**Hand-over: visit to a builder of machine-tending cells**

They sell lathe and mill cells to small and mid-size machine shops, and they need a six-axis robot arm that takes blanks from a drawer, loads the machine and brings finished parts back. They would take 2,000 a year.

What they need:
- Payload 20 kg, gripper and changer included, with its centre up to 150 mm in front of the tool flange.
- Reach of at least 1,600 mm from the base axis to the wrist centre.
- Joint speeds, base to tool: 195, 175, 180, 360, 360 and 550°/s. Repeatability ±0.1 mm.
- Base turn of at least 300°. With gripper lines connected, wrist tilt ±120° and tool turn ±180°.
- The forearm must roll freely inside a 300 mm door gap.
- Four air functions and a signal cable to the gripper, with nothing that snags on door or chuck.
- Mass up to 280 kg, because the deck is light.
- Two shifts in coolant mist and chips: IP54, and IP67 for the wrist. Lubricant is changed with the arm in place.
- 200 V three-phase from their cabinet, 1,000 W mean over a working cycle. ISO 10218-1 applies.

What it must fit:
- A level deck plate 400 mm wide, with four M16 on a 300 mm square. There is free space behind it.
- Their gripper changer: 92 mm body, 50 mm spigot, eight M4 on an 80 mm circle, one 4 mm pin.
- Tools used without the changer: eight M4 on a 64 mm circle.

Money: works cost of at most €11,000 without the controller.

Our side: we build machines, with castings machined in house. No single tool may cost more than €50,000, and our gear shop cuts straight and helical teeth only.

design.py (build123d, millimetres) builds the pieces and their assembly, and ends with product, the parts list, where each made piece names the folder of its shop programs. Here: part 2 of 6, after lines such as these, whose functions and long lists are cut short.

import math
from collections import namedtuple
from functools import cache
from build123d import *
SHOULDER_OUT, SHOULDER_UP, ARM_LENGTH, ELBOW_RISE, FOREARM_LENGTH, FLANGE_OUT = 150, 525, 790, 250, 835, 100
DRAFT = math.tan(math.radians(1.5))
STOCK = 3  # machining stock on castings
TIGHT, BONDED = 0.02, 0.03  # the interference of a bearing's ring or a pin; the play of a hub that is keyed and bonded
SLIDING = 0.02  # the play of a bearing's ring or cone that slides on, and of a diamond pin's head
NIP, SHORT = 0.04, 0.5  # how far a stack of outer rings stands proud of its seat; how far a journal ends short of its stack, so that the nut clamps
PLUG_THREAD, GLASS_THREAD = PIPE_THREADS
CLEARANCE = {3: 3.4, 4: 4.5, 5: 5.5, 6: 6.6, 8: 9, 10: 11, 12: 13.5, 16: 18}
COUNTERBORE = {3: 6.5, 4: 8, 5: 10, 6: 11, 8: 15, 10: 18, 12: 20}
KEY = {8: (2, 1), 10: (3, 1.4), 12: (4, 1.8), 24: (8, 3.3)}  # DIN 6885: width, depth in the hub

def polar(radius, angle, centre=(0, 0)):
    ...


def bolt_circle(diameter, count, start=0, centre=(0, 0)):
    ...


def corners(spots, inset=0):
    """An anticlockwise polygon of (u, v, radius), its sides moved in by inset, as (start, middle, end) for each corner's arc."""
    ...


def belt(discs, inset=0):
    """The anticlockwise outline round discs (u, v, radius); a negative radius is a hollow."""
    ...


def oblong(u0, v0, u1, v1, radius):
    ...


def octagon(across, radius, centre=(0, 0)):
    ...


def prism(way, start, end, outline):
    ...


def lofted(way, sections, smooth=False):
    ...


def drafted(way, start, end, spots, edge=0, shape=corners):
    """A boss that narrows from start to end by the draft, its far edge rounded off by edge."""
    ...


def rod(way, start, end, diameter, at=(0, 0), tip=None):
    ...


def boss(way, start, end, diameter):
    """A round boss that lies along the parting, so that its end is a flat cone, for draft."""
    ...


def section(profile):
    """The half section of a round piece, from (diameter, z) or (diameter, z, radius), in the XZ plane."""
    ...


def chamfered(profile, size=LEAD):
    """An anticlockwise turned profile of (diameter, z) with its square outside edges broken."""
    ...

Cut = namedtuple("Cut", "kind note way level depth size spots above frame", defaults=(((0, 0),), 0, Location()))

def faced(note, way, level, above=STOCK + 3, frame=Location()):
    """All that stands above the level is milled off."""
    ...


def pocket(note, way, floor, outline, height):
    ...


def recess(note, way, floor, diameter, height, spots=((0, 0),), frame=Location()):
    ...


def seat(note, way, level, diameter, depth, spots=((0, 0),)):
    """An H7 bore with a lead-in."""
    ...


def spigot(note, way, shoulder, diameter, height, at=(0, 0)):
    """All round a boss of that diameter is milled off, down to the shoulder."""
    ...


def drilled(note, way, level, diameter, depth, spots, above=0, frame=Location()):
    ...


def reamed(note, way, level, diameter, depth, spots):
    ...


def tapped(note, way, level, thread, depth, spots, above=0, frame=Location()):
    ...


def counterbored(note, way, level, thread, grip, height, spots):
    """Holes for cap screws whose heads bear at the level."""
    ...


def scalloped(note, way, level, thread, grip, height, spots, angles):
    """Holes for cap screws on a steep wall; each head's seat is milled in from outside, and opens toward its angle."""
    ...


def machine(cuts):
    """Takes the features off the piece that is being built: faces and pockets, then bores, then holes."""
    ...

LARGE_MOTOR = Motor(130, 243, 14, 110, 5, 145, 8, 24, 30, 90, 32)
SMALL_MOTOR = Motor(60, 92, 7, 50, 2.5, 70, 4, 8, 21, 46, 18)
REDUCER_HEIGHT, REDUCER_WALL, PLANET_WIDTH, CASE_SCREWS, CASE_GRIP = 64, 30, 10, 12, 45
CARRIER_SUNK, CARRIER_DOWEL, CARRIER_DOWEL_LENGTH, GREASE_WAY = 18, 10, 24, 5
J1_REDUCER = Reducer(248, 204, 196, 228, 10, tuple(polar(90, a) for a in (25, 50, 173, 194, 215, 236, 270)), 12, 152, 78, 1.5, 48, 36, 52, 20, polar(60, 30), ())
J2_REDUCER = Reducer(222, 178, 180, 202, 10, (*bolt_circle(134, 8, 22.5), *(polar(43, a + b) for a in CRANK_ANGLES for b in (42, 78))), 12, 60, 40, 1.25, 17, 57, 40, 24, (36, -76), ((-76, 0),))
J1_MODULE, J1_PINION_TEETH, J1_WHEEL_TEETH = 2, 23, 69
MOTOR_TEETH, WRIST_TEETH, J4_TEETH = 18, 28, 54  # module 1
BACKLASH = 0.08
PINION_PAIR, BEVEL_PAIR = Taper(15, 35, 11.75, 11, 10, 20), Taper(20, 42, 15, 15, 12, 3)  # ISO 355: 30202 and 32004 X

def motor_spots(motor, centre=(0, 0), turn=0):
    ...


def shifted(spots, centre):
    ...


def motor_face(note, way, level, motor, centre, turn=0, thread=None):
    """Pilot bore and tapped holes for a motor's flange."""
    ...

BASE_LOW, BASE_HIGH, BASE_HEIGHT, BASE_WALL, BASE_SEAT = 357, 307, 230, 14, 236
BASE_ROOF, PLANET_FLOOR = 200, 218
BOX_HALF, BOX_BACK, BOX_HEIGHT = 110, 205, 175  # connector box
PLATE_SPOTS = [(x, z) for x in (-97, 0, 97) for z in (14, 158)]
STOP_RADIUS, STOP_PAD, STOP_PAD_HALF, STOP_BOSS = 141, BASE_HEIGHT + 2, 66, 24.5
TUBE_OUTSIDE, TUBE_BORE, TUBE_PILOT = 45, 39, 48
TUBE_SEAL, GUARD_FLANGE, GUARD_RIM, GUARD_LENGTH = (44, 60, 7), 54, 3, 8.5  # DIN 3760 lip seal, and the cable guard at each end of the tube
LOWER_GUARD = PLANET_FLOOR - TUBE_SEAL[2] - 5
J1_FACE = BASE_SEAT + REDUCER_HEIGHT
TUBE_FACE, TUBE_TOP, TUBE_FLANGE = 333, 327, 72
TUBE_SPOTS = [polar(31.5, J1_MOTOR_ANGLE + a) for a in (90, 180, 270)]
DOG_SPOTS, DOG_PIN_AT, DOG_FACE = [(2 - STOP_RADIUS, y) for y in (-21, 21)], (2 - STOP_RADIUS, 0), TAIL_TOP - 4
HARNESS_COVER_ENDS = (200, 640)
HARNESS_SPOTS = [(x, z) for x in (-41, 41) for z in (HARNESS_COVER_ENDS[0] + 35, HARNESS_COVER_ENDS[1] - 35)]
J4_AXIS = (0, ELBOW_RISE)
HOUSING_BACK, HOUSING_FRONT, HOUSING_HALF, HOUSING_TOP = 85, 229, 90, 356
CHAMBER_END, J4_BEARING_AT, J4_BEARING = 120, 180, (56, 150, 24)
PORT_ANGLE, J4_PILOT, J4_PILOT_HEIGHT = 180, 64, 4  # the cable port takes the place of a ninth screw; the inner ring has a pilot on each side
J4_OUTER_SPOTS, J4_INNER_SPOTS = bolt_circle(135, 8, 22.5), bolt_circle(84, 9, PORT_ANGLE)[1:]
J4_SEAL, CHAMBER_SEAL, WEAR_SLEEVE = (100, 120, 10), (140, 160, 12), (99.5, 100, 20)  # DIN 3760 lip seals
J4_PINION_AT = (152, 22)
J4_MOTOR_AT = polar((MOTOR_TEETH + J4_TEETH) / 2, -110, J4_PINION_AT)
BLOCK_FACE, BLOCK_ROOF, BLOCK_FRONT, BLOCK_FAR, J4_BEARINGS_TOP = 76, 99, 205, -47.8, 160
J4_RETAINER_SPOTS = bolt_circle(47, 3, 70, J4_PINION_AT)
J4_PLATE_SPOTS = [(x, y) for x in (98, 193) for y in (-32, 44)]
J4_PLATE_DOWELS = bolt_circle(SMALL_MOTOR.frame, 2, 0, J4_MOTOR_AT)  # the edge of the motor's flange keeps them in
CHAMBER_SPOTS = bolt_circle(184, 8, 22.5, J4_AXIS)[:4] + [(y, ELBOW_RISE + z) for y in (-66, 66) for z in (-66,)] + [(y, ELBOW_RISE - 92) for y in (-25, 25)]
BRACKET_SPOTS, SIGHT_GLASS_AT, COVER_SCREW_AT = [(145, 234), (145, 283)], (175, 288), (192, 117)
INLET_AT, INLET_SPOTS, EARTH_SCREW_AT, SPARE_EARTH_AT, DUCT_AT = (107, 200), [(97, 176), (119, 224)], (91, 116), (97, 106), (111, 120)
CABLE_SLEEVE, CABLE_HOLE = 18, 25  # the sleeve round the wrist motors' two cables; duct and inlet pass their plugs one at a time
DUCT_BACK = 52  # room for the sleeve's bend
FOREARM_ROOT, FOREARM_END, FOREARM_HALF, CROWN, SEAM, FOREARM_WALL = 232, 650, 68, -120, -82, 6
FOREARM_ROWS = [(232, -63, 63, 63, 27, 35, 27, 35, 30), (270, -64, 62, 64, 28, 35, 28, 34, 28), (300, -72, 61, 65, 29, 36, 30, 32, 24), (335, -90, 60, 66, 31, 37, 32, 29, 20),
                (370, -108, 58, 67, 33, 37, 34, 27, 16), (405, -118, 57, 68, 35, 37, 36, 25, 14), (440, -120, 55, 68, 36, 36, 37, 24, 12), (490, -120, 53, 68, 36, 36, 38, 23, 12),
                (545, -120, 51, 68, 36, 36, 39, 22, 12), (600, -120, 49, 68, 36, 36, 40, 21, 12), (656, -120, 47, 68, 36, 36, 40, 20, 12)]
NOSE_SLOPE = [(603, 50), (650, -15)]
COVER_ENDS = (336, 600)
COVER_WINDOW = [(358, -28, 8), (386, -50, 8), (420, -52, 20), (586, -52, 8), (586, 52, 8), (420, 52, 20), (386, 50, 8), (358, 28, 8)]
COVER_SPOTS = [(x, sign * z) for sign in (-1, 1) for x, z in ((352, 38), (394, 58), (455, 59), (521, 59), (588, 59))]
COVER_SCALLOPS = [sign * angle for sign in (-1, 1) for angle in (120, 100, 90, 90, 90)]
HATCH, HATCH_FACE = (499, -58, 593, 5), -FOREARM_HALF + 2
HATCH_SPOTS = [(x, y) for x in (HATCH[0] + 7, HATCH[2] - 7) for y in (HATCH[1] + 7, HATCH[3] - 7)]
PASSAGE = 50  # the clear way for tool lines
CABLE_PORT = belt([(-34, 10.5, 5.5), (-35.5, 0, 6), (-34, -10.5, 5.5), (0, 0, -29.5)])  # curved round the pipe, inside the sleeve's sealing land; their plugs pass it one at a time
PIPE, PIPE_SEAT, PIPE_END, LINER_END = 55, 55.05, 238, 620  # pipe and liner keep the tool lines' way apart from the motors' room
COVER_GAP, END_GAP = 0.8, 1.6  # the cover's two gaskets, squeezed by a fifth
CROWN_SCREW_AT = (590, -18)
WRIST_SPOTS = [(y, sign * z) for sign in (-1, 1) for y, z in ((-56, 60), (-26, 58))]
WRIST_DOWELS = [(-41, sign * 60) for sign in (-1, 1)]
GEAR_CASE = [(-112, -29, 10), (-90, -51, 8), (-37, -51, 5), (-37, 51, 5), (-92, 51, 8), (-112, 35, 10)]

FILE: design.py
FOREARM_CUTS = [
    *faced("wrist face", "+X", FOREARM_END, 8),
    *tapped("wrist screws", "+X", FOREARM_END, 6, 14, WRIST_SPOTS),
    *reamed("wrist dowels", "+X", FOREARM_END, 6, 9, WRIST_DOWELS),
    *seat("liner seat", "+X", FOREARM_END, PIPE + 0.4, 50),
    *faced("bearing face", "-X", J4_BEARING_AT + J4_BEARING[2]),
    *spigot("seal land", "-X", FOREARM_ROOT, WEAR_SLEEVE[0] - 2 * BONDED, FOREARM_ROOT - J4_BEARING_AT - J4_BEARING[2]),
    *seat("bearing pilot", "-X", J4_BEARING_AT + J4_BEARING[2], J4_PILOT, J4_PILOT_HEIGHT + 0.5),
    *seat("pipe seat", "-X", J4_BEARING_AT + J4_BEARING[2] + J4_PILOT_HEIGHT + 0.5, PIPE_SEAT, 47),
    *pocket("cable port", "-X", 256, CABLE_PORT, 256 - J4_BEARING_AT - J4_BEARING[2]),
    *tapped("J4 screws", "-X", J4_BEARING_AT + J4_BEARING[2], 8, 20, J4_INNER_SPOTS),
    *pocket("cover face", "-Y", SEAM, corners(oblong(COVER_ENDS[0], -84, COVER_ENDS[1], 84, 9.5)), 42),
    *tapped("cover screws", "-Y", SEAM, 4, 10, COVER_SPOTS),
    *pocket("hatch seat", "-Z", HATCH_FACE, corners(oblong(*HATCH, 7), -1), 4),
    *tapped("hatch screws", "-Z", HATCH_FACE, 4, 10, HATCH_SPOTS),
]


def forearm_corners(row):
    x, near, far, half, near_flat, near_slope, far_flat, far_slope, radius = row
    upper = [(far - far_flat * DRAFT, far_flat, radius), (far - far_slope, half, radius), (near + near_slope, half, radius), (near + near_flat * DRAFT, near_flat, radius)]
    return [(far, 0, 0), *upper, (near, 0, 0), *[(y, -z, r) for y, z, r in upper[::-1]]]


def forearm_section(row, wall=0):
    return row[0], corners(forearm_corners(row), wall)


@cache
def forearm_skin(wall=0):
    return lofted("+X", [forearm_section(row, wall) for row in FOREARM_ROWS], smooth=True)


def nose_wedge(inset=0):
    """What the slanted nose and the drafted end take off the skin."""
    (x0, y0), (x1, y1) = NOSE_SLOPE
    plan = [(x1 + 5, -140, 0), (720, -140, 0), (720, 2 * y0 - y1, 0), (2 * x0 - x1, 2 * y0 - y1, 0), (x1 + 5, y1 - 5 * (y0 - y1) / (x1 - x0), 0)]
    return lofted("+Z", [(z, corners(plan, -inset - abs(z) * DRAFT)) for z in (-80, 0, 80)])


@cache
def forearm_outside():
    root = J4_BEARING_AT + J4_BEARING[2] - STOCK
    with BuildPart() as forearm:
        add(forearm_skin())
        add(nose_wedge(), mode=Mode.SUBTRACT)
        add(boss("-X", FOREARM_ROOT + 4, root, J4_SEAL[0] + 2 * STOCK))
        add(lofted("+X", [(FOREARM_ROOT - STOCK, corners([(y * 0.84, z * 0.84, r) for y, z, r in forearm_corners(FOREARM_ROWS[0])])), forearm_section(FOREARM_ROWS[0])]))
    return forearm.part


@cache
def forearm_cores():
    hatch = oblong(*HATCH, 7)
    with BuildPart() as core:
        add(forearm_skin(FOREARM_WALL))
        add(prism("+Z", -80, 80, corners([(254, -70, 8), (330, -70, 8), (COVER_ENDS[0] + 6, SEAM + 14, 8), (612, SEAM + 14, 4), (612, 20, 8), (576, 70, 4), (254, 70, 8)])), mode=Mode.INTERSECT)
        add(prism("+Z", HATCH_FACE - 4, HATCH_FACE + 12, corners(hatch, -3)), mode=Mode.SUBTRACT)  # rim of the hatch
        add(prism("+Y", -60, CROWN - 25, corners(COVER_WINDOW)))
        add(prism("+X", 580, FOREARM_END + 35, corners(GEAR_CASE, -1)))
        add(prism("+Z", -40, -FOREARM_HALF - 20, corners(hatch, 14)))
        add(rod("+X", 165, FOREARM_END + 35, PASSAGE))
    return [core.part]


def make_forearm():
    with BuildPart() as forearm:
        add(forearm_outside())
        add(forearm_cores(), mode=Mode.SUBTRACT)
        machine(FOREARM_CUTS)
    return forearm.part


COVER_WALL, COVER_GRIP = 4, 4
FOREARM_COVER_CUTS = [
    *faced("joint face", "+Y", SEAM - COVER_GAP),
    *scalloped("cover screws", "-Y", SEAM - COVER_GRIP, 4, COVER_GRIP + 1, 22, COVER_SPOTS, COVER_SCALLOPS),
    *recess("crown screw seat", "-Y", CROWN + 1, COUNTERBORE[4], 2, [CROWN_SCREW_AT]),
    *tapped("leak test hole", "-Y", CROWN + 1, 4, 6, [CROWN_SCREW_AT]),
    *faced("end face", "+X", COVER_ENDS[1] - END_GAP),
]


@cache
def forearm_cover_outside():
    with BuildPart() as cover:
        add(forearm_skin())
        add(drafted("+Y", SEAM, CROWN - 5, oblong(COVER_ENDS[0] + 0.5, -90, COVER_ENDS[1] + 1.5, 90, 0)), mode=Mode.INTERSECT)
        foot = cover.faces().sort_by(Axis.Y)[-1]
        extrude(foot, 2)
    return cover.part


@cache
def forearm_cover_room():
    open_ended = [(x if x < COVER_ENDS[1] - 20 else COVER_ENDS[1] + 16, z, radius) for x, z, radius in COVER_WINDOW]
    return (forearm_skin(COVER_WALL) & drafted("+Y", SEAM + 6, CROWN, open_ended)).solid()


def make_forearm_cover():
    with BuildPart() as cover:
        add(forearm_cover_outside())
        add(forearm_cover_room(), mode=Mode.SUBTRACT)
        machine(FOREARM_COVER_CUTS)
    return cover.part


# ---------------------------------------------------------------- wrist housing and cheek cover
J5_AXIS = (FOREARM_LENGTH, 0)
CHEEK_INNER, CHEEK_RADIUS, WRIST_FLANGE_END, WRIST_FLANGE_EDGE = -55, 70, 674, -15
J5_BEARING, J5_OUTER_SPOTS, J5_INNER_SPOTS = (54, 124, 16), [polar(56, a) for a in (55, 100, 140, 180, 220, 260, 305)], bolt_circle(66, 8, 22.5)
J5_FACE = CHEEK_INNER - J5_BEARING[2]
GEAR_ROOM = 98
WRIST_CENTRES = (MOTOR_TEETH + WRIST_TEETH) / 2
J5_PINION_AT, J6_PINION_AT = (-94, 26), (-94, -13)
J5_MOTOR_AT = polar(WRIST_CENTRES, -38, J5_PINION_AT)
DRIVE_SHAFT_AT = polar(WRIST_CENTRES, -58, J6_PINION_AT)
J6_MOTOR_AT = polar(WRIST_CENTRES, 50, DRIVE_SHAFT_AT)
PINION_FLOOR, J5_HEAD_AT, J6_HEAD_AT = 774, 791, 807  # the taper bearings stand against the floor, just behind the heads
PAIR_BACK = PINION_FLOOR - 2 * PINION_PAIR.cup - PINION_PAIR.spacer
RETAINER_SPOTS = [(-106, 6.5), (-82, 6.5), (-82, 44.5), (-97, -35)]
GEAR_CASE_SPOTS, BRACKET_FOOT_SPOTS, GEAR_CASE_DOWELS = [(-42, 45), (-60, 46.5)], [(-44, -27), (-57, -44)], [(-51, 46), (-44, -44)]
WRIST_OIL_PLUG = (808, -78)
CHEEK_SLANT = 19
CHEEK = Pos(FOREARM_LENGTH, -95, 0) * Rot(0, 0, CHEEK_SLANT)  # the cheek cover's joint face is y = 0 here
CHEEK_CROWN_SPOTS, CHEEK_RIM_SPOTS, CHEEK_SCALLOPS = [(-62, 5), (-49, -36), (-49, 39)], [(4, -56), (4, 56), (43, -45), (43, 45)], (-90, 90, -50, 50)
CHEEK_SPOTS = CHEEK_CROWN_SPOTS + CHEEK_RIM_SPOTS

WRIST_HOUSING_CUTS = [
    *pocket("inner face", "+Y", CHEEK_INNER, corners(oblong(750, -85, 925, 85, 10)), 4),
    *pocket("flange back", "+Y", -63, corners(oblong(WRIST_FLANGE_END, 47, WRIST_FLANGE_END + 30, 84, 5.5)), 50),
    *pocket("flange back", "+Y", -63, corners(oblong(WRIST_FLANGE_END, -84, WRIST_FLANGE_END + 30, -47, 5.5)), 50),
    *seat("J5 bearing seat", "+Y", CHEEK_INNER, J5_BEARING[1], J5_BEARING[2], [J5_AXIS]),
    *tapped("J5 bearing screws", "+Y", J5_FACE, 5, 9, shifted(J5_OUTER_SPOTS, J5_AXIS)),
    *faced("forearm face", "-X", FOREARM_END),
    *seat("pinion bearings", "-X", FOREARM_END, PINION_PAIR.outside, PINION_FLOOR - FOREARM_END, [J5_PINION_AT, J6_PINION_AT]),
    *recess("cage rooms", "-X", PINION_FLOOR + 3, PINION_PAIR.outside - 4, 3, [J5_PINION_AT, J6_PINION_AT]),
    *drilled("pinion ways", "-X", PINION_FLOOR, 24, 32, [J5_PINION_AT, J6_PINION_AT]),
    *drilled("wrist screws", "-X", FOREARM_END, CLEARANCE[6], WRIST_FLANGE_END - FOREARM_END + 1, WRIST_SPOTS),
    *reamed("wrist dowels", "-X", FOREARM_END, 6, 9, WRIST_DOWELS),
    *reamed("gear case dowels", "-X", FOREARM_END, 4, 8, GEAR_CASE_DOWELS),
    *tapped("retainer and gear case screws", "-X", FOREARM_END, 4, 12, RETAINER_SPOTS + GEAR_CASE_SPOTS),
    *tapped("shaft bracket screws", "-X", FOREARM_END, 5, 12, BRACKET_FOOT_SPOTS),
    *tapped("oil plug", "+Z", CHEEK_RADIUS, PLUG_THREAD, 12, [WRIST_OIL_PLUG]),
    *drilled("oil way", "+Z", CHEEK_RADIUS, 8, 34, [WRIST_OIL_PLUG]),
    *faced("cover face", "-Y", 0, 52, CHEEK),
    *tapped("cover screws", "-Y", 0, 4, 7, CHEEK_SPOTS, frame=CHEEK),
]


@cache
def cheek_skin():
    """The forearm's section, carried on to a round end about J5."""
    levels = [(CHEEK_INNER + 2, 22, 0.8), (-72, 0.3, 0.3), (SEAM, 0, 0), (-87, 2.4, 2.4), (CROWN + 2, 30, 30), (CROWN, 35, 35)]
    sections = []
    for y, side, end in levels:
        back, half = FOREARM_END - 4 + abs(y - SEAM) * DRAFT, FOREARM_HALF - side
        sections.append((y, belt([(back + 1, -half + 1, 1), (*J5_AXIS, CHEEK_RADIUS - side), (back + 1, half - 1, 1)])))
    return lofted("+Y", sections)


@cache
def wrist_housing_outside():
    with BuildPart() as housing:
        add(cheek_skin())
        add(rod("+Y", SEAM + 1, CHEEK_INNER + 2.5, 2 * CHEEK_RADIUS - 0.4, J5_AXIS, 2 * CHEEK_RADIUS - 2))
        add(drafted("+Y", SEAM + 1, WRIST_FLANGE_EDGE, oblong(FOREARM_END - 3.8, -FOREARM_HALF + 0.2, WRIST_FLANGE_END + 3, FOREARM_HALF - 0.2, 2), 2))
        add(lofted("+Y", [(CHEEK_INNER, corners(oblong(660, -46, 749, 46, 5))), (WRIST_FLANGE_EDGE - 9, corners(oblong(660, -38, 680, 38, 5)))]))  # gusset
        add(prism("+X", 630, 760, corners([(-27, -19, 18), (10, -34, 0), (10, 34, 0), (-27, 19, 18)])), mode=Mode.SUBTRACT)  # way for the conduit
        add(drafted("+Y", WRIST_FLANGE_EDGE, -70, oblong(684, -30, 760, 30, 8), 3), mode=Mode.SUBTRACT)  # the gusset is two ribs
        add(prism("+Y", -STOCK, -70, corners(oblong(-120, -90, 120, 90, 0))).moved(CHEEK) & rod("-Y", SEAM, -200, 400, J5_AXIS), mode=Mode.SUBTRACT)
    return housing.part


@cache
def wrist_housing_cores():
    with BuildPart() as core:
        add(rod("+Y", CROWN - 20, J5_FACE + STOCK, GEAR_ROOM, J5_AXIS))
        add(rod("+Y", J5_FACE + STOCK, CHEEK_INNER + 25, J5_BEARING[1] - 2 * STOCK, J5_AXIS))
    return [core.part]


def make_wrist_housing():
    with BuildPart() as housing:
        add(wrist_housing_outside())
        add(wrist_housing_cores(), mode=Mode.SUBTRACT)
        machine(WRIST_HOUSING_CUTS)
    return housing.part


CHEEK_GRIP = 4.5
CHEEK_COVER_CUTS = [
    *faced("joint face", "+Y", 0),
    *counterbored("crown screws", "-Y", -CHEEK_GRIP, 4, CHEEK_GRIP + 1, 24, CHEEK_CROWN_SPOTS),
    *scalloped("rim screws", "-Y", -CHEEK_GRIP, 4, CHEEK_GRIP + 1, 24, CHEEK_RIM_SPOTS, CHEEK_SCALLOPS),
]


@cache
def cheek_cover_outside():
    """Drawn on its joint face; the crown runs on level with the forearm, then falls to the tip."""
    joint = [(-58, -24, 14), (8, 0, 62), (-58, 24, 14)]
    crown = [(-80, 4, 0), (-80, -2, 0), (-4, -28, 30), (80, -9, 0), (80, 4, 0)]
    with BuildPart() as cover:
        add(lofted("+Y", [(2, belt(joint, -2)), (-5, belt(joint, -1.7)), (-16, belt([(-58, -22, 11), (8, 0, 56), (-58, 22, 11)])), (-30, belt([(-58, -18, 8), (8, 0, 42), (-58, 18, 8)]))]))
        add(prism("+Z", -80, 80, corners(crown)), mode=Mode.INTERSECT)
    return cover.part


def cheek_cover_room():
    return lofted("+Y", [(6, corners(octagon(96, 30, (5, 0)))), (-6, corners(octagon(94, 30, (5, 0)))), (-15, corners(octagon(64, 20, (4, 0)))), (-20, corners(octagon(24, 6, (2, 0))))])


def make_cheek_cover():
    with BuildPart() as cover:
        add(cheek_cover_outside())
        add(cheek_cover_room(), mode=Mode.SUBTRACT)
        machine(CHEEK_COVER_CUTS)
    return cover.part


# ---------------------------------------------------------------- wrist body and nose
BODY_BACK, BODY_FACE, BODY_RADIUS, BODY_BORE, NOSE_FLANGE, NOSE_END = -46, 44, 53, 90, 55, 66
NOSE_SPOTS = [(y, z) for z in (-61, 61) for y in (-44, -34, -24, -14)]
BODY_PLAN = [(-45, -61, 7), (-14, -61, 7), (0, 0, BODY_RADIUS), (-14, 61, 7), (-45, 61, 7)]
J6_BEARING, J6_OUTER_SPOTS, J6_INNER_SPOTS = (55, 106, 20), bolt_circle(96, 12, 15), bolt_circle(68, 8, 22.5)
NOSE_PILOT, NOSE_BORE = 92, 82
BEVEL_SHOULDER, WRIST_SEAL = -47, (J6_BEARING[0], 68, 8)
RING_PILOT = 3  # the hub passes through the J5 bearing and centres the ring gear, which holds the bevel shaft's cups
HUB_END = J5_FACE - RING_PILOT + 0.5
BODY_PLUG_AT, BODY_PLUG_FACE = (20, 6), -53.5

WRIST_BODY_CUTS = [
    *faced("nose face", "+X", BODY_FACE),
    *seat("nose pilot", "+X", BODY_FACE, NOSE_PILOT, 5),
    *tapped("nose screws", "+X", BODY_FACE, 5, 11, NOSE_SPOTS),
    *faced("back", "-X", BODY_BACK),
    *recess("flange tube way", "-X", BODY_BACK + 13, J6_BEARING[0] + 3, 13),
    *seat("seal seat", "-X", BODY_BACK, WRIST_SEAL[1], WRIST_SEAL[2]),
    *faced("hub end", "-Y", HUB_END),
    *spigot("J5 spigot", "-Y", CHEEK_INNER, J5_BEARING[0], CHEEK_INNER - HUB_END + 1),
    *seat("bevel shaft bearings", "-Y", HUB_END, BEVEL_PAIR.outside - TIGHT, BEVEL_SHOULDER - HUB_END),
    *recess("bevel shaft way", "-Y", -38, BEVEL_PAIR.outside - 4, 10),
    *tapped("J5 screws", "-Y", CHEEK_INNER, 5, 16, J5_INNER_SPOTS),
    *recess("oil plug seat", "-Z", BODY_PLUG_FACE, 14, 10, [BODY_PLUG_AT]),
    *tapped("oil plug", "-Z", BODY_PLUG_FACE, PLUG_THREAD, 11, [BODY_PLUG_AT]),
]


@cache
def wrist_body_outside():
    back = [(-45, -52, 7), (-14, -52, 7), (0, 0, BODY_RADIUS - 1.5), (-14, 52, 7), (-45, 52, 7)]
    with BuildPart() as body:
        add(lofted("+X", [(BODY_BACK - STOCK, belt(back, 1.4)), (0, belt(BODY_PLAN, -0.6)), (BODY_FACE + STOCK, belt(BODY_PLAN, 0.4))]))
        add(boss("-Y", -48, CHEEK_INNER - 2, 86))
        add(boss("-Y", CHEEK_INNER, HUB_END - 2.5, J5_BEARING[0] + 5))
    return body.part


@cache
def wrist_body_cores():
    with BuildPart() as core:
        add(rod("+X", BODY_BACK + 12, BODY_FACE - 8, BODY_BORE))
        add(rod("+X", BODY_FACE - 8, BODY_FACE + 30, BODY_BORE - 3))
        add(rod("+X", BODY_BACK - 25, 0, PASSAGE + 2))
        add(rod("-Y", -30, HUB_END + 4.5, 30))
    return [core.part]


def make_wrist_body():
    with BuildPart() as body:
        add(wrist_body_outside())
        add(wrist_body_cores(), mode=Mode.SUBTRACT)
        machine(WRIST_BODY_CUTS)
    return body.part


# ---------------------------------------------------------------- milled from plate
def plate(axis, low, high, outline, cuts):
    with BuildPart() as part:
        add(prism("+" + axis, low, high, outline))
        machine(cuts)
    return part.part


NOSE_CUTS = [
    *spigot("barrel", "+X", NOSE_FLANGE, 2 * BODY_RADIUS - 1, NOSE_END - NOSE_FLANGE),
    *recess("gear hub way", "+X", BODY_FACE - 10.5, NOSE_BORE, 36),
    *seat("J6 bearing pilot", "+X", NOSE_END, 88, 3),
    *drilled("nose screws", "+X", NOSE_FLANGE, CLEARANCE[5], 12, NOSE_SPOTS),
    *tapped("J6 bearing screws", "+X", NOSE_END, 4, 11, J6_OUTER_SPOTS),
    *spigot("pilot", "-X", BODY_FACE, NOSE_PILOT - 0.04, 4),
]


def make_wrist_nose():
    return plate("X", BODY_FACE - 4, NOSE_END, belt(BODY_PLAN), NOSE_CUTS)


J4_PLATE_FACE = BLOCK_FACE - 6
J4_PLATE_SIDES, COVER_SEAL = (80, -43.5, 207, 85.4), 6  # it is the motor cover's lid, and carries a foam strip on its edge
J4_PLATE = corners(oblong(*J4_PLATE_SIDES, 3))
JUNCTION_SPOTS, JUNCTION_LOW = [(140, 72), (180, 32)], J4_PLATE_FACE - 30
J4_PLATE_CUTS = [
    *motor_face("J4 motor", "-Z", J4_PLATE_FACE, SMALL_MOTOR, J4_MOTOR_AT, 0, 7.5),
    *drilled("gear way", "-Z", J4_PLATE_FACE, 22, 7, [J4_MOTOR_AT]),
    *pocket("cable way", "-Z", BLOCK_FACE + 0.5, corners(oblong(100, DUCT_BACK, 128, 79, 5.5)), 6.5),
    *drilled("plate screws", "-Z", J4_PLATE_FACE, CLEARANCE[5], 7, J4_PLATE_SPOTS),
    *tapped("junction screws", "-Z", J4_PLATE_FACE, 4, 7.5, JUNCTION_SPOTS),
    *reamed("dowels", "-Z", J4_PLATE_FACE, 4, 7, J4_PLATE_DOWELS),
]


def make_j4_motor_plate():
    return plate("Z", J4_PLATE_FACE, BLOCK_FACE, J4_PLATE, J4_PLATE_CUTS)


CASE_BACK, CASE_FLOOR, CASE_FRONT, WRIST_GEARS_AT = 622, 629, FOREARM_END - 3, 635
BRACKET_PILOT, BRACKET_NOSE, BRACKET_DOWEL = 24, CASE_BACK + 4, GEAR_CASE_DOWELS[1:]  # pilot and dowel set the drive shaft's centre distance
GEAR_CASE_CUTS = [
    *pocket("J5 gear room", "+X", CASE_FLOOR, belt([(*J5_PINION_AT, 16), (*J5_MOTOR_AT, 12)]), CASE_FRONT - CASE_FLOOR),
    *pocket("J6 gear room", "+X", CASE_FLOOR, belt([(*J6_PINION_AT, 16), (*DRIVE_SHAFT_AT, 13)]), CASE_FRONT - CASE_FLOOR),
    *recess("retainer screw rooms", "+X", CASE_FRONT - 3, 9, 3, RETAINER_SPOTS),
    *reamed("dowels", "+X", CASE_FRONT, 4, 7, GEAR_CASE_DOWELS),
    *drilled("case screws", "+X", CASE_FRONT, CLEARANCE[4], CASE_FRONT - CASE_BACK + 1, GEAR_CASE_SPOTS),
    *drilled("bracket screws", "+X", CASE_FRONT, CLEARANCE[5], CASE_FRONT - CASE_BACK + 1, BRACKET_FOOT_SPOTS),
    *drilled("gear way", "+X", CASE_FLOOR, 21, 8, [J5_MOTOR_AT]),
    *reamed("bracket pin", "-X", CASE_BACK, 4, 6, BRACKET_DOWEL),
    *seat("bracket pilot", "-X", CASE_BACK, BRACKET_PILOT, CASE_FLOOR - CASE_BACK + 0.5, [DRIVE_SHAFT_AT]),
    *motor_face("J5 motor", "-X", CASE_BACK, SMALL_MOTOR, J5_MOTOR_AT, 0, 8.5),
]


def make_gear_case():
    return plate("X", CASE_BACK, CASE_FRONT, corners(GEAR_CASE), GEAR_CASE_CUTS)


BRACKET_BACK, BRACKET_HEAD, BRACKET_FOOT, REAR_GEARS_AT, J6_MOTOR_FACE = 486, 508, 610, 492, 480
BRACKET_FLOOR, BRACKET_WEB = 502, -20
SHAFT_SEAT, SHAFT_FLOAT = 19, 0.1  # H7: the 6800 bearings are tight on the drive shaft only, which has end float for when the bracket is warm
J6_MOTOR_SPOTS = motor_spots(SMALL_MOTOR, J6_MOTOR_AT)
J6_LONG_SPOTS, J6_SHORT_SPOTS = [J6_MOTOR_SPOTS[k] for k in (0, 1, 3)], [J6_MOTOR_SPOTS[2]]
J6_PLATE_DOWELS = [(-96, -3), (-42, 0)]
BRACKET_PLAN = [(-101, -40, 6), (-90, -51, 6), (-37, -51, 4), (-37, 16, 4), (-101, 16, 4)]
BRACKET_CUTS = [
    *pocket("J5 motor room", "+Z", BRACKET_WEB, corners(oblong(BRACKET_HEAD, -115, CASE_BACK + 14, -23, 9.5)), 40),
    *pocket("waist", "-Z", BRACKET_WEB + 1, corners(oblong(BRACKET_HEAD, -69, BRACKET_FOOT, -23, 7.5)), 40),
    *pocket("gear room", "-X", BRACKET_FLOOR, belt([(*DRIVE_SHAFT_AT, 16), (*J6_MOTOR_AT, 12)]), BRACKET_FLOOR - BRACKET_BACK),
    *seat("rear bearing", "-X", BRACKET_FLOOR, SHAFT_SEAT, 5 + SHAFT_FLOAT, [DRIVE_SHAFT_AT]),
    *drilled("shaft way", "-X", BRACKET_FLOOR, 15, CASE_BACK - BRACKET_FLOOR + 1, [DRIVE_SHAFT_AT]),
    *tapped("J6 motor screws", "-X", BRACKET_BACK, 4, 10, J6_LONG_SPOTS),
    *drilled("ways to the foot screws", "-X", BRACKET_BACK, 9.5, BRACKET_HEAD - BRACKET_BACK + 6, BRACKET_FOOT_SPOTS),
    *reamed("motor plate dowels", "-X", BRACKET_BACK, 4, 6, J6_PLATE_DOWELS),
    *spigot("pilot", "+X", CASE_BACK, BRACKET_PILOT - TIGHT, BRACKET_NOSE - CASE_BACK, DRIVE_SHAFT_AT),
    *seat("front bearing", "+X", BRACKET_NOSE, SHAFT_SEAT, BRACKET_NOSE - CASE_BACK + 5, [DRIVE_SHAFT_AT]),
    *reamed("dowel", "+X", CASE_BACK, 4, 7, BRACKET_DOWEL),
    *drilled("foot screws", "+X", CASE_BACK, CLEARANCE[5], CASE_BACK - BRACKET_FOOT + 3, BRACKET_FOOT_SPOTS),
]


def make_shaft_bracket():
    return plate("X", BRACKET_BACK, BRACKET_NOSE, corners(BRACKET_PLAN), BRACKET_CUTS)


J6_PLATE_CUTS = [
    *seat("J6 motor pilot", "-X", J6_MOTOR_FACE, SMALL_MOTOR.pilot, 3, [J6_MOTOR_AT]),
    *drilled("gear way", "-X", J6_MOTOR_FACE, 21, 7, [J6_MOTOR_AT]),
    *drilled("motor screws", "-X", J6_MOTOR_FACE, CLEARANCE[4], 7, J6_LONG_SPOTS),
    *tapped("motor screw", "-X", J6_MOTOR_FACE, 4, 7.5, J6_SHORT_SPOTS),
    *reamed("dowels", "-X", J6_MOTOR_FACE, 4, 7, J6_PLATE_DOWELS),
]


def make_j6_motor_plate():
    return plate("X", J6_MOTOR_FACE, BRACKET_BACK, corners(BRACKET_PLAN), J6_PLATE_CUTS)


DOG_TIP, DOG_HALF, DOG_WIDE, DOG_THICKNESS = STOP_PAD + 3, 10, 33, 20  # tough steel, which in a crash bends and doesn't snap
DOG_FACES = (DOG_PIN_AT[0] - DOG_THICKNESS / 2, DOG_PIN_AT[0] + DOG_THICKNESS / 2)
DOG_SIDE = [(DOG_HALF, DOG_TIP, 2), (DOG_HALF, DOG_TIP + 15, 10), (DOG_WIDE, J1_FACE - 30, 10), (DOG_WIDE, J1_FACE + 2, 1)]
STOP_DOG = [*DOG_SIDE, *[(-y, z, radius) for y, z, radius in DOG_SIDE[::-1]]]
STOP_DOG_CUTS = [
    *faced("seat", "+Z", J1_FACE),
    *tapped("screws", "+Z", J1_FACE, 12, 23, DOG_SPOTS),
    *reamed("dowel", "+Z", J1_FACE, CARRIER_DOWEL, CARRIER_DOWEL_LENGTH / 2 + 1, [DOG_PIN_AT]),
]


def make_j1_stop_dog():
    return plate("X", *DOG_FACES, corners(STOP_DOG), STOP_DOG_CUTS)


CHAMBER_COVER_BACK, REAR_SEAL = HOUSING_BACK - 10, (70, 85, 8)
CHAMBER_COVER = corners([(-88, 176, 6), (-58, 150, 6), (58, 150, 6), (88, 176, 6), (89, 296, 6), (44, 350, 6), (-44, 350, 6), (-89, 296, 6)])
CHAMBER_COVER_CUTS = [
    *recess("pipe way", "-X", HOUSING_BACK + 0.5, REAR_SEAL[1] - 6, 11, [J4_AXIS]),
    *seat("seal seat", "-X", CHAMBER_COVER_BACK, REAR_SEAL[1], REAR_SEAL[2], [J4_AXIS]),
    *drilled("rim screws", "-X", CHAMBER_COVER_BACK, CLEARANCE[4], 11, CHAMBER_SPOTS),
]


def make_chamber_cover():
    return plate("X", CHAMBER_COVER_BACK, HOUSING_BACK, CHAMBER_COVER, CHAMBER_COVER_CUTS)


# ---------------------------------------------------------------- turned pieces; profiles are (diameter, z), anticlockwise
def turned(profile, cuts=()):
    with BuildPart() as part:
        revolve(section(chamfered(profile)), Axis.Z)
        machine(cuts)
    return part.part


def bush(bore, outside, length):
    return [(bore, 0), (outside, 0), (outside, length), (bore, length)]

CENTRE_LOW, CENTRE_WHEEL, CENTRE_TOP = BASE_SEAT - 14, 308, 321
TUBE_LOW, CIRCLIP, CIRCLIP_GROOVE = LOWER_GUARD + GUARD_RIM + 0.5, (42.5, 53, 1.75), 1.85  # DIN 471, 45 x 1.75
TUBE_JOURNAL, TUBE_LAND_END = TUBE_OUTSIDE - SLIDING, PLANET_FLOOR  # the bearings pass clear over the seal's land; their inner rings stand still to the load, and slide on
CABLE_TUBE = [(TUBE_BORE, TUBE_LOW), (TUBE_SEAL[0], TUBE_LOW), (TUBE_SEAL[0], TUBE_LAND_END - 1), (TUBE_JOURNAL, TUBE_LAND_END), (TUBE_JOURNAL, CENTRE_TOP), (TUBE_PILOT, CENTRE_TOP), (TUBE_PILOT, CENTRE_TOP + 1),
              (TUBE_FLANGE - 0.03, CENTRE_TOP + 1), (TUBE_FLANGE - 0.03, TUBE_TOP), (TUBE_BORE, TUBE_TOP)]
CABLE_TUBE_CUTS = tapped("flange screws", "+Z", TUBE_TOP, 4, 6.5, TUBE_SPOTS)


def make_cable_tube():
    with BuildPart() as tube:
        add(turned(CABLE_TUBE, CABLE_TUBE_CUTS))
        revolve(section([(size, z + CENTRE_LOW - CIRCLIP_GROOVE) for size, z in bush(CIRCLIP[0], CIRCLIP[1], CIRCLIP_GROOVE)]), Axis.Z, mode=Mode.SUBTRACT)
    return tube.part


PIPE_SHOULDER, SLEEVE_BACK, SLEEVE_STEP, SLEEVE_END = 88, CHAMBER_END - 2, CHAMBER_END + CHAMBER_SEAL[2] + 2, J4_BEARING_AT - 10
J4_PIPE = [(PASSAGE, CHAMBER_COVER_BACK - 1), (REAR_SEAL[0], CHAMBER_COVER_BACK - 1), (REAR_SEAL[0], PIPE_SHOULDER), (PIPE + 3, PIPE_SHOULDER), (PIPE + 3, SLEEVE_BACK), (PIPE, SLEEVE_BACK), (PIPE, PIPE_END), (PASSAGE, PIPE_END)]
LINER_SPIGOT = 20
LINER = [(PASSAGE, PIPE_END), (PIPE - 0.1, PIPE_END), (PIPE - 0.1, PIPE_END + LINER_SPIGOT), (PIPE, PIPE_END + LINER_SPIGOT + 2), (PIPE, LINER_END), (PASSAGE, LINER_END)]
SLEEVE_NOSE, SLEEVE_SPOTS, SLEEVE_HEADS = 91, bolt_circle(79, 3), SLEEVE_BACK + 10  # screwed to the ring gear, port on port
NOSE_BREAK = 0.2  # the edge of the sealing land is only broken
SLEEVE = [(PIPE_SEAT, SLEEVE_BACK), (CHAMBER_SEAL[0], SLEEVE_BACK), (CHAMBER_SEAL[0], SLEEVE_STEP), (SLEEVE_NOSE, SLEEVE_STEP), (SLEEVE_NOSE, SLEEVE_END - NOSE_BREAK), (SLEEVE_NOSE - 2 * NOSE_BREAK, SLEEVE_END), (PIPE_SEAT, SLEEVE_END)]
SLEEVE_CUTS = [
    *[cut for u, v in J4_INNER_SPOTS for cut in pocket("screw head room", "+Z", SLEEVE_END - 9, belt([(u, v, 7), (1.1 * u, 1.1 * v, 7)]), 9)],
    *pocket("cable port", "+Z", SLEEVE_STEP, CABLE_PORT, SLEEVE_END - SLEEVE_STEP),
    *pocket("cable port", "-Z", SLEEVE_STEP + 1, CABLE_PORT, SLEEVE_STEP + 1 - SLEEVE_BACK),
    *counterbored("sleeve screws", "-Z", SLEEVE_HEADS, 5, SLEEVE_END - SLEEVE_HEADS + 1, SLEEVE_HEADS - SLEEVE_BACK, SLEEVE_SPOTS),
]


def make_j4_pipe():
    return turned(J4_PIPE)


def make_forearm_liner():
    return turned(LINER)


def make_chamber_sleeve():
    return turned(SLEEVE, SLEEVE_CUTS)


J4_STACK_AT = BLOCK_ROOF - NIP  # the retainer clamps the outer rings here
J4_SPAN = J4_BEARINGS_TOP - J4_STACK_AT - 40  # spacers of one length give the four matched bearings their preload
J4_SPACER, J4_OUTER_SPACER = bush(17.1, 22, J4_SPAN), bush(29, 34.9, J4_SPAN)
SLEEVE_LENGTH = PAIR_BACK - FOREARM_END + NIP  # it carries the pinion's tail bearing, and the retainer clamps the cups through it
TAIL_SEAT = 8.2  # the tail bearing floats in it
PINION_SEAL, PINION_SEAL_STOP, SLEEVE_WAIST = (14, 26, 7), 17, 19  # a lip seal inside the sleeve and an O-ring outside keep the wrist's oil from the spur gears
SLEEVE_RING, SLEEVE_RING_AT, SLEEVE_GROOVE = (32, 1.5), 13, (32.6, 2)  # the O-ring; its groove's root and width
PINION_SLEEVE = [(28, 0), (PINION_PAIR.outside - 0.03, 0), (PINION_PAIR.outside - 0.03, SLEEVE_LENGTH), (29, SLEEVE_LENGTH), (29, SLEEVE_WAIST + 3), (23, SLEEVE_WAIST), (23, PINION_SEAL_STOP),
                 (PINION_SEAL[1], PINION_SEAL_STOP), (PINION_SEAL[1], TAIL_SEAT + 1), (PINION_SEAL[1] + 0.8, TAIL_SEAT), (28, TAIL_SEAT)]


def make_j4_spacer():
    return turned(J4_SPACER)


def make_j4_outer_spacer():
    return turned(J4_OUTER_SPACER)


def make_pinion_sleeve():
    """Of aluminium, so that it grows with the housing and stays clamped when the wrist is warm."""
    root, width = SLEEVE_GROOVE
    with BuildPart() as sleeve:
        add(turned(PINION_SLEEVE))
        revolve(section([(size, z + SLEEVE_RING_AT - width / 2) for size, z in bush(root, PINION_PAIR.outside + 2, width)]), Axis.Z, mode=Mode.SUBTRACT)
    return sleeve.part


DRIVE_SHAFT = [(0, REAR_GEARS_AT), (10.01, REAR_GEARS_AT), (10.01, BRACKET_FLOOR + 5), (12, BRACKET_FLOOR + 5), (12, CASE_BACK - 5), (10.01, CASE_BACK - 5), (10.01, WRIST_GEARS_AT - 1), (8, WRIST_GEARS_AT - 1),
               (8, WRIST_GEARS_AT + 8), (0, WRIST_GEARS_AT + 8)]
SHAFT_KEYS = [(10, REAR_GEARS_AT + 5, 7), (8, WRIST_GEARS_AT + 3.5, 6)]  # shaft, middle, length
DRIVE_SHAFT_CUTS = [Cut("keyseat", "keyseat", "+X", d / 2, KEY[d][0] * 0.6, (KEY[d][0], length), [(0, z)]) for d, z, length in SHAFT_KEYS]


def key_outline(width, length, z):
    return belt([(0, z - (length - width) / 2, width / 2), (0, z + (length - width) / 2, width / 2)])


def make_drive_shaft():
    with BuildPart() as shaft:
        add(turned(DRIVE_SHAFT))
        for cut in DRIVE_SHAFT_CUTS:
            add(prism("+X", cut.level - cut.depth, cut.level + 1, key_outline(*cut.size, cut.spots[0][1])), mode=Mode.SUBTRACT)
    return shaft.part


J6_FACE = NOSE_END + J6_BEARING[2]
TOOL_SPOTS, TOOL_DOWEL = bolt_circle(64, 8), [polar(37, 11)]
FLANGE = [(PASSAGE, BODY_BACK + 0.5), (J6_BEARING[0] - 0.02, BODY_BACK + 0.5), (J6_BEARING[0] - 0.02, J6_FACE), (82, J6_FACE), (82, FLANGE_OUT), (PASSAGE, FLANGE_OUT)]
FLANGE_CUTS = [
    *counterbored("gear screws", "+Z", FLANGE_OUT - 5, 4, 10, 5, J6_INNER_SPOTS),
    *tapped("tool screws", "+Z", FLANGE_OUT, 4, 9, TOOL_SPOTS),
    *reamed("tool dowel", "+Z", FLANGE_OUT, 4, 6, TOOL_DOWEL),
]


def make_tool_flange():
    return turned(FLANGE, FLANGE_CUTS)


ADAPTER_END, CHANGER, CHANGER_END = 150, 92, 202
CHANGER_SPOTS, CHANGER_DOWEL = bolt_circle(80, 8, 22.5), [polar(40, 90)]
ADAPTER = [(82.05, FLANGE_OUT - 4), (CHANGER, FLANGE_OUT - 4), (CHANGER, ADAPTER_END), (PASSAGE, ADAPTER_END), (PASSAGE, FLANGE_OUT), (82.05, FLANGE_OUT)]
ADAPTER_CUTS = [
    *counterbored("flange screws", "+Z", FLANGE_OUT + 13, 4, 14, ADAPTER_END - FLANGE_OUT - 13, TOOL_SPOTS),
    *tapped("changer screws", "+Z", ADAPTER_END, 4, 11, CHANGER_SPOTS),
    *reamed("changer dowel", "+Z", ADAPTER_END, 4, 5, CHANGER_DOWEL),
    *reamed("dowel", "-Z", FLANGE_OUT, 4, 6, TOOL_DOWEL),
]


def make_changer_adapter():
    return turned(ADAPTER, ADAPTER_CUTS)


# ---------------------------------------------------------------- gears; a tooth points along +X, the keyway too
Teeth = namedtuple("Teeth", "module count low high")


@cache
def tooth_outline(module, count):
    """Involute teeth of 20 degrees."""
    pitch = module * count / 2
    base, tip, root = pitch * math.cos(math.radians(20)), pitch + module, pitch - 1.25 * module
    involute = lambda r: math.tan(a := math.acos(min(base / r, 1))) - a
    half = lambda r: math.degrees((math.pi * module / 2 - BACKLASH) / (2 * pitch) + involute(pitch) - involute(r))
    start = max(base, root)
    edges = []
    for k in range(count):
        middle = 360 * k / count
        flank = lambda sign, radii: [Vector(*polar(r, middle + sign * half(r))) for r in radii]
        rising, falling = flank(-1, (start, 0.55 * start + 0.45 * tip, tip)), flank(1, (tip, 0.55 * start + 0.45 * tip, start))
        foot, heel = flank(-1, [root])[0], flank(1, [root])[0]
        edges += [Edge.make_line(foot, rising[0])] if root < base else []
        edges += [Edge.make_three_point_arc(*rising), Edge.make_line(rising[-1], falling[0]), Edge.make_three_point_arc(*falling)]
        edges += [Edge.make_line(falling[-1], heel)] if root < base else []
        edges.append(Edge.make_line(heel, Vector(*polar(root, middle + 360 / count - half(root)))))
    return Wire(edges)


def tip_diameter(module, count):
    return module * (count + 2)


def gear(profile, rows, keyway=None, cuts=()):
    with BuildPart() as wheel:
        add(turned(profile, cuts))
        for teeth in rows:
            gaps = Face(Wire.make_circle(tip_diameter(*teeth[:2]) / 2 + 1), [tooth_outline(*teeth[:2])])
            add(Solid.extrude(gaps, (0, 0, teeth.high - teeth.low)).moved(Pos(0, 0, teeth.low)), mode=Mode.SUBTRACT)
        if keyway:
            bore, low, high = keyway
            add(prism("+Z", low, high, corners(oblong(0, -KEY[bore][0] / 2, bore / 2 + KEY[bore][1], KEY[bore][0] / 2, 0))), mode=Mode.SUBTRACT)
    return wheel.part


def spur(module, count, bore, width, hub=0, length=0, fit=0.0):
    """Profile, teeth and keyway of a plain wheel; fit is what the bore is tight."""
    tip = tip_diameter(module, count) - 0.04
    profile = [(bore - fit, 0), (tip, 0), (tip, width), (hub, width), (hub, length), (bore - fit, length)] if hub else bush(bore - fit, tip, width)
    return profile, [Teeth(module, count, 0, width)], (bore, 0, length or width)


J1_PINION = spur(J1_MODULE, J1_PINION_TEETH, LARGE_MOTOR.shaft, 20, fit=-BONDED)
MOTOR_GEAR = spur(1, MOTOR_TEETH, SMALL_MOTOR.shaft, 9, fit=-BONDED)
WRIST_WHEEL = spur(1, WRIST_TEETH, 10, 8, 15, FOREARM_END - WRIST_GEARS_AT)
SHAFT_WHEEL = spur(1, WRIST_TEETH, 10, 8, 13, BRACKET_FLOOR - REAR_GEARS_AT, fit=-BONDED - 0.01)
J4_WHEEL_AT = BLOCK_FACE + 7
J4_WHEEL = spur(1, J4_TEETH, 12, 8, 21, BLOCK_ROOF - J4_WHEEL_AT)

SUN_TIP, WHEEL_TIP = tip_diameter(J1_REDUCER.module, J1_REDUCER.sun) - 0.04, tip_diameter(J1_MODULE, J1_WHEEL_TEETH) - 0.04
CENTRE_SEAT = 58 - TIGHT
CENTRE_GEAR = ([(CENTRE_SEAT, CENTRE_LOW), (SUN_TIP, CENTRE_LOW), (SUN_TIP, CENTRE_LOW + 14), (66, CENTRE_LOW + 14), (66, CENTRE_WHEEL), (WHEEL_TIP, CENTRE_WHEEL), (WHEEL_TIP, CENTRE_TOP), (CENTRE_SEAT, CENTRE_TOP),
                (CENTRE_SEAT, CENTRE_TOP - 7), (54, CENTRE_TOP - 7), (54, CENTRE_LOW + 7), (CENTRE_SEAT, CENTRE_LOW + 7)],
               [Teeth(J1_REDUCER.module, J1_REDUCER.sun, CENTRE_LOW, CENTRE_LOW + 14), Teeth(J1_MODULE, J1_WHEEL_TEETH, CENTRE_WHEEL, CENTRE_TOP)])

PINION_TIP_AT = -REDUCER_WALL - REDUCER_HEIGHT - PLANET_WIDTH - 4  # z = 0 is the motor's flange
PINION_TIP = tip_diameter(J2_REDUCER.module, J2_REDUCER.sun) - 0.04
INPUT_PINION = ([(CLEARANCE[6], PINION_TIP_AT), (PINION_TIP, PINION_TIP_AT), (PINION_TIP, PINION_TIP_AT + 14), (17.5, PINION_TIP_AT + 14), (17.5, -42), (36, -42), (36, -7),
                 (LARGE_MOTOR.shaft + 0.02, -7), (LARGE_MOTOR.shaft + 0.02, -LARGE_MOTOR.shaft_length), (CLEARANCE[6], -LARGE_MOTOR.shaft_length)],
                [Teeth(J2_REDUCER.module, J2_REDUCER.sun, PINION_TIP_AT, PINION_TIP_AT + 14)], (LARGE_MOTOR.shaft, -25, -7),
                drilled("keyway run-out", "+X", 18, 9, 10, [(0, -25)]))


def make_j1_pinion():
    return gear(*J1_PINION)


def make_motor_gear():
    return gear(*MOTOR_GEAR)


def make_wrist_wheel():
    return gear(*WRIST_WHEEL)


def make_shaft_wheel():
    return gear(*SHAFT_WHEEL)


def make_j4_wheel():
    return gear(*J4_WHEEL)


def make_centre_gear():
    return gear(*CENTRE_GEAR)


def make_input_pinion():
    return gear(*INPUT_PINION)


def bearing_of(a, b):
    return math.degrees(math.atan2(b[1] - a[1], b[0] - a[0]))


def in_mesh(turn, teeth, toward, other_teeth):
    """How a wheel stands that meshes with one standing at turn; toward leads from that one's axis to its own."""
    return toward + 180 + 180 / other_teeth + (toward - turn) * teeth / other_teeth


# ---------------------------------------------------------------- sheet; each lies flat on z = 0
Flat = namedtuple("Flat", "thickness outline holes windows taps", defaults=((), ()))


def flat(blank):
    with BuildPart() as sheet:
        add(prism("+Z", 0, blank.thickness, corners(blank.outline)))
        for diameter, spots in [*blank.holes, *blank.taps]:
            with Locations(*[(u, v, blank.thickness) for u, v in spots]):
                Hole(diameter / 2)
        for window in blank.windows:
            add(prism("+Z", 0, blank.thickness, corners(window)), mode=Mode.SUBTRACT)
    return sheet.part


HATCH_PLATE = Flat(2, oblong(*HATCH, 7), [(CLEARANCE[4], HATCH_SPOTS)])
HATCH_GASKET = Flat(1, oblong(*HATCH, 7), [(CLEARANCE[4], HATCH_SPOTS)], [oblong(HATCH[0] + 14, HATCH[1] + 14, HATCH[2] - 14, HATCH[3] - 14, 3)])
HATCH_TOP = HATCH_FACE - 0.8 * HATCH_GASKET.thickness - HATCH_PLATE.thickness  # the gasket is squeezed by a fifth
GASKET_SIDE = [(COVER_ENDS[0] + 2, 35, 4), (370, 53, 20), (394, 64, 20), (COVER_ENDS[1], 65, 0), (COVER_ENDS[1], 53, 0), (420, 53, 20), (386, 51, 8), (357, 28, 8)]
COVER_GASKET = Flat(1, [*[(x, -z, r) for x, z, r in GASKET_SIDE], *GASKET_SIDE[::-1]], [(CLEARANCE[4], COVER_SPOTS)])
GASKET_LEG = [(CROWN + 1, 35, 12), (SEAM - 1, 66, 0), (SEAM - 1, 58, 0), (CROWN + 6, 32, 8)]
END_GASKET = Flat(2, [*[(y, -z, r) for y, z, r in GASKET_LEG], *GASKET_LEG[::-1]], [])  # the arch between the cover's end and the forearm
MANIFOLD_SPOTS = [(x, z) for x in (-46, 73) for z in (228, 294)]
VALVE_BRACKET = Flat(4, [(-55, 200, 5), (83, 200, 3), (83, 234, 3), (130, 234, 3), (130, 221, 3), (159, 221, 3), (159, 317, 3), (-55, 317, 5)], [(CLEARANCE[6], BRACKET_SPOTS)], taps=[(4, MANIFOLD_SPOTS)])
INLET_PLATE = Flat(5, oblong(89, 168, 127, 232, 3), [(CLEARANCE[4], INLET_SPOTS), (CABLE_HOLE, [INLET_AT])])
J4_RETAINER = Flat(3, octagon(57, 20, J4_PINION_AT), [(30, [J4_PINION_AT]), (CLEARANCE[4], J4_RETAINER_SPOTS)])
PINION_RETAINER = Flat(FOREARM_END - CASE_FRONT, GEAR_CASE, [(25, [J5_PINION_AT, J6_PINION_AT]), (CLEARANCE[5], BRACKET_FOOT_SPOTS), (CLEARANCE[4], RETAINER_SPOTS + GEAR_CASE_SPOTS + GEAR_CASE_DOWELS)])
SOCKETS, BATTERY_AT, BOARD_AT, AIR_INLET_AT, EARTH_AT = [(-66, 86), (-4, 86)], (62, 104), (56, 104), (38, 42), (70, 42)  # room for the sockets' levers
SOCKET_HOLES = [(u, v) for u in (-16, 16) for v in (-51.5, 51.5)]  # heavy-duty housing size 16B: holes on 32 x 103, cut-out 35 x 82
SOCKET_SPOTS = [spot for at in SOCKETS for spot in shifted(SOCKET_HOLES, at)]
SHELF_AT, SHELF_HOLES = (-35, 143.5), [(-27, 11.5), (27, 11.5)]
SHELF_SPOTS = [(SHELF_AT[0] + u, SHELF_AT[1] - v) for u, v in SHELF_HOLES]
BATTERY_SPOTS = shifted([(-28, -34), (28, 34), (-28, 34), (28, -34)], BATTERY_AT)
BOARD_SPOTS = shifted([(-20, -14), (20, 14), (-20, 14), (20, -14)], BOARD_AT)
CONNECTOR_PLATE = Flat(5, oblong(-BOX_HALF + 3, 4, BOX_HALF - 3, 168, 6), [(CLEARANCE[6], PLATE_SPOTS), (4.2, BOARD_SPOTS), (17, [AIR_INLET_AT]), (8, [(BATTERY_AT[0], BATTERY_AT[1] - 27)])],
                       [oblong(u - 17.5, v - 41, u + 17.5, v + 41, 3) for u, v in SOCKETS], [(4, SOCKET_SPOTS + BATTERY_SPOTS + SHELF_SPOTS + [EARTH_AT])])
BOARD = Flat(1.6, oblong(-25, -19, 25, 19, 2), [(3.2, [(u - BOARD_AT[0], v - BOARD_AT[1]) for u, v in BOARD_SPOTS])])


def make_hatch():
    return flat(HATCH_PLATE)


def make_hatch_gasket():
    return flat(HATCH_GASKET)


def make_cover_gasket():
    return flat(COVER_GASKET)


def make_end_gasket():
    return flat(END_GASKET)


def make_valve_bracket():
    return flat(VALVE_BRACKET)


def make_inlet_plate():
    return flat(INLET_PLATE)


def make_j4_retainer():
    return flat(J4_RETAINER)


def make_pinion_retainer():
    return flat(PINION_RETAINER)


def make_battery_board():
    return flat(BOARD)


def make_connector_plate():
    return flat(CONNECTOR_PLATE)


Hat = namedtuple("Hat", "thickness radius inside height flange length holes")  # a channel with two flanges, along y
HARNESS_COVER = Hat(2, 2, 52, 36, 51, HARNESS_COVER_ENDS[1] - HARNESS_COVER_ENDS[0], [(x, z - HARNESS_COVER_ENDS[0]) for x, z in HARNESS_SPOTS])


def make_harness_cover():
    t, r, inside, height, flange, length, holes = HARNESS_COVER
    right = [(flange, 0, 0), (flange, t, 0), (inside / 2 + t, t, r), (inside / 2 + t, height, r + t)]
    within = [(inside / 2, height - t, r), (inside / 2, 0, r + t)]
    mirrored = lambda spots: [(-u, v, radius) for u, v, radius in spots[::-1]]
    with BuildPart() as cover:
        add(prism("+Y", 0, length, corners(right + mirrored(right) + mirrored(within) + within)))
        with Locations(*[(u, v, t) for u, v in holes]):
            Hole(CLEARANCE[6] / 2, t)
    return cover.part


HARNESS, AIR_TUBE = 17, 10  # side by side from the base to the elbow
HARNESS_X, AIR_TUBE_X = -8, 13


def notch(u, size):
    """A round-ended notch in a lower edge, half a millimetre tight on a cable."""
    half = size / 2 - 0.25
    return [(u - half, 0, 1), (u - half, 2 * half, half - 0.5), (u + half, 2 * half, half - 0.5), (u + half, 0, 1)]


GRIP_CORNERS = oblong(-HARNESS_COVER.inside / 2, 0, HARNESS_COVER.inside / 2, HARNESS_COVER.height - HARNESS_COVER.thickness, HARNESS_COVER.radius)
HARNESS_GRIP = Flat(8, [*GRIP_CORNERS[1:], GRIP_CORNERS[0], *notch(HARNESS_X, HARNESS), *notch(AIR_TUBE_X, AIR_TUBE)], [])  # closes each end of the harness cover


def make_harness_grip():
    return flat(HARNESS_GRIP)


Angle = namedtuple("Angle", "thickness radius half length height ties")  # a shelf along y, with one flange that stands at y = 0
SHELF = Angle(2, 2, 34, 80, 16, [(-29, 70), (29, 70)])


def make_cable_clamp_plate():
    t, r, half, length, height, ties = SHELF
    with BuildPart() as shelf:
        add(prism("+X", -half, half, corners([(0, 0, r + t), (length, 0, 0), (length, t, 0), (t, t, r), (t, height, 0), (0, height, 0)])))
        machine(drilled("screws", "+Y", t, CLEARANCE[4], t, SHELF_HOLES) + drilled("tie", "+Z", t, 5, t, ties))
    return shelf.part


# ---------------------------------------------------------------- J4 motor cover
CUP_FLOOR, CUP_RIM, CUP_TAB, CUP_WALL, CUP_SEATS = -65, 96, 138, 3, (93.27, -51.04)
USER_FACES, AIR_FACES = (92.6, 89.23), (79.9, 76.6)  # where flange and nut bear on the drafted wall
CUP_ROWS = [(CUP_FLOOR, 67.5), (-38, 68), (-22, 79.5), (12, 80), (28, 92.2), (CUP_TAB, 93.4)]  # z, and y of the near side
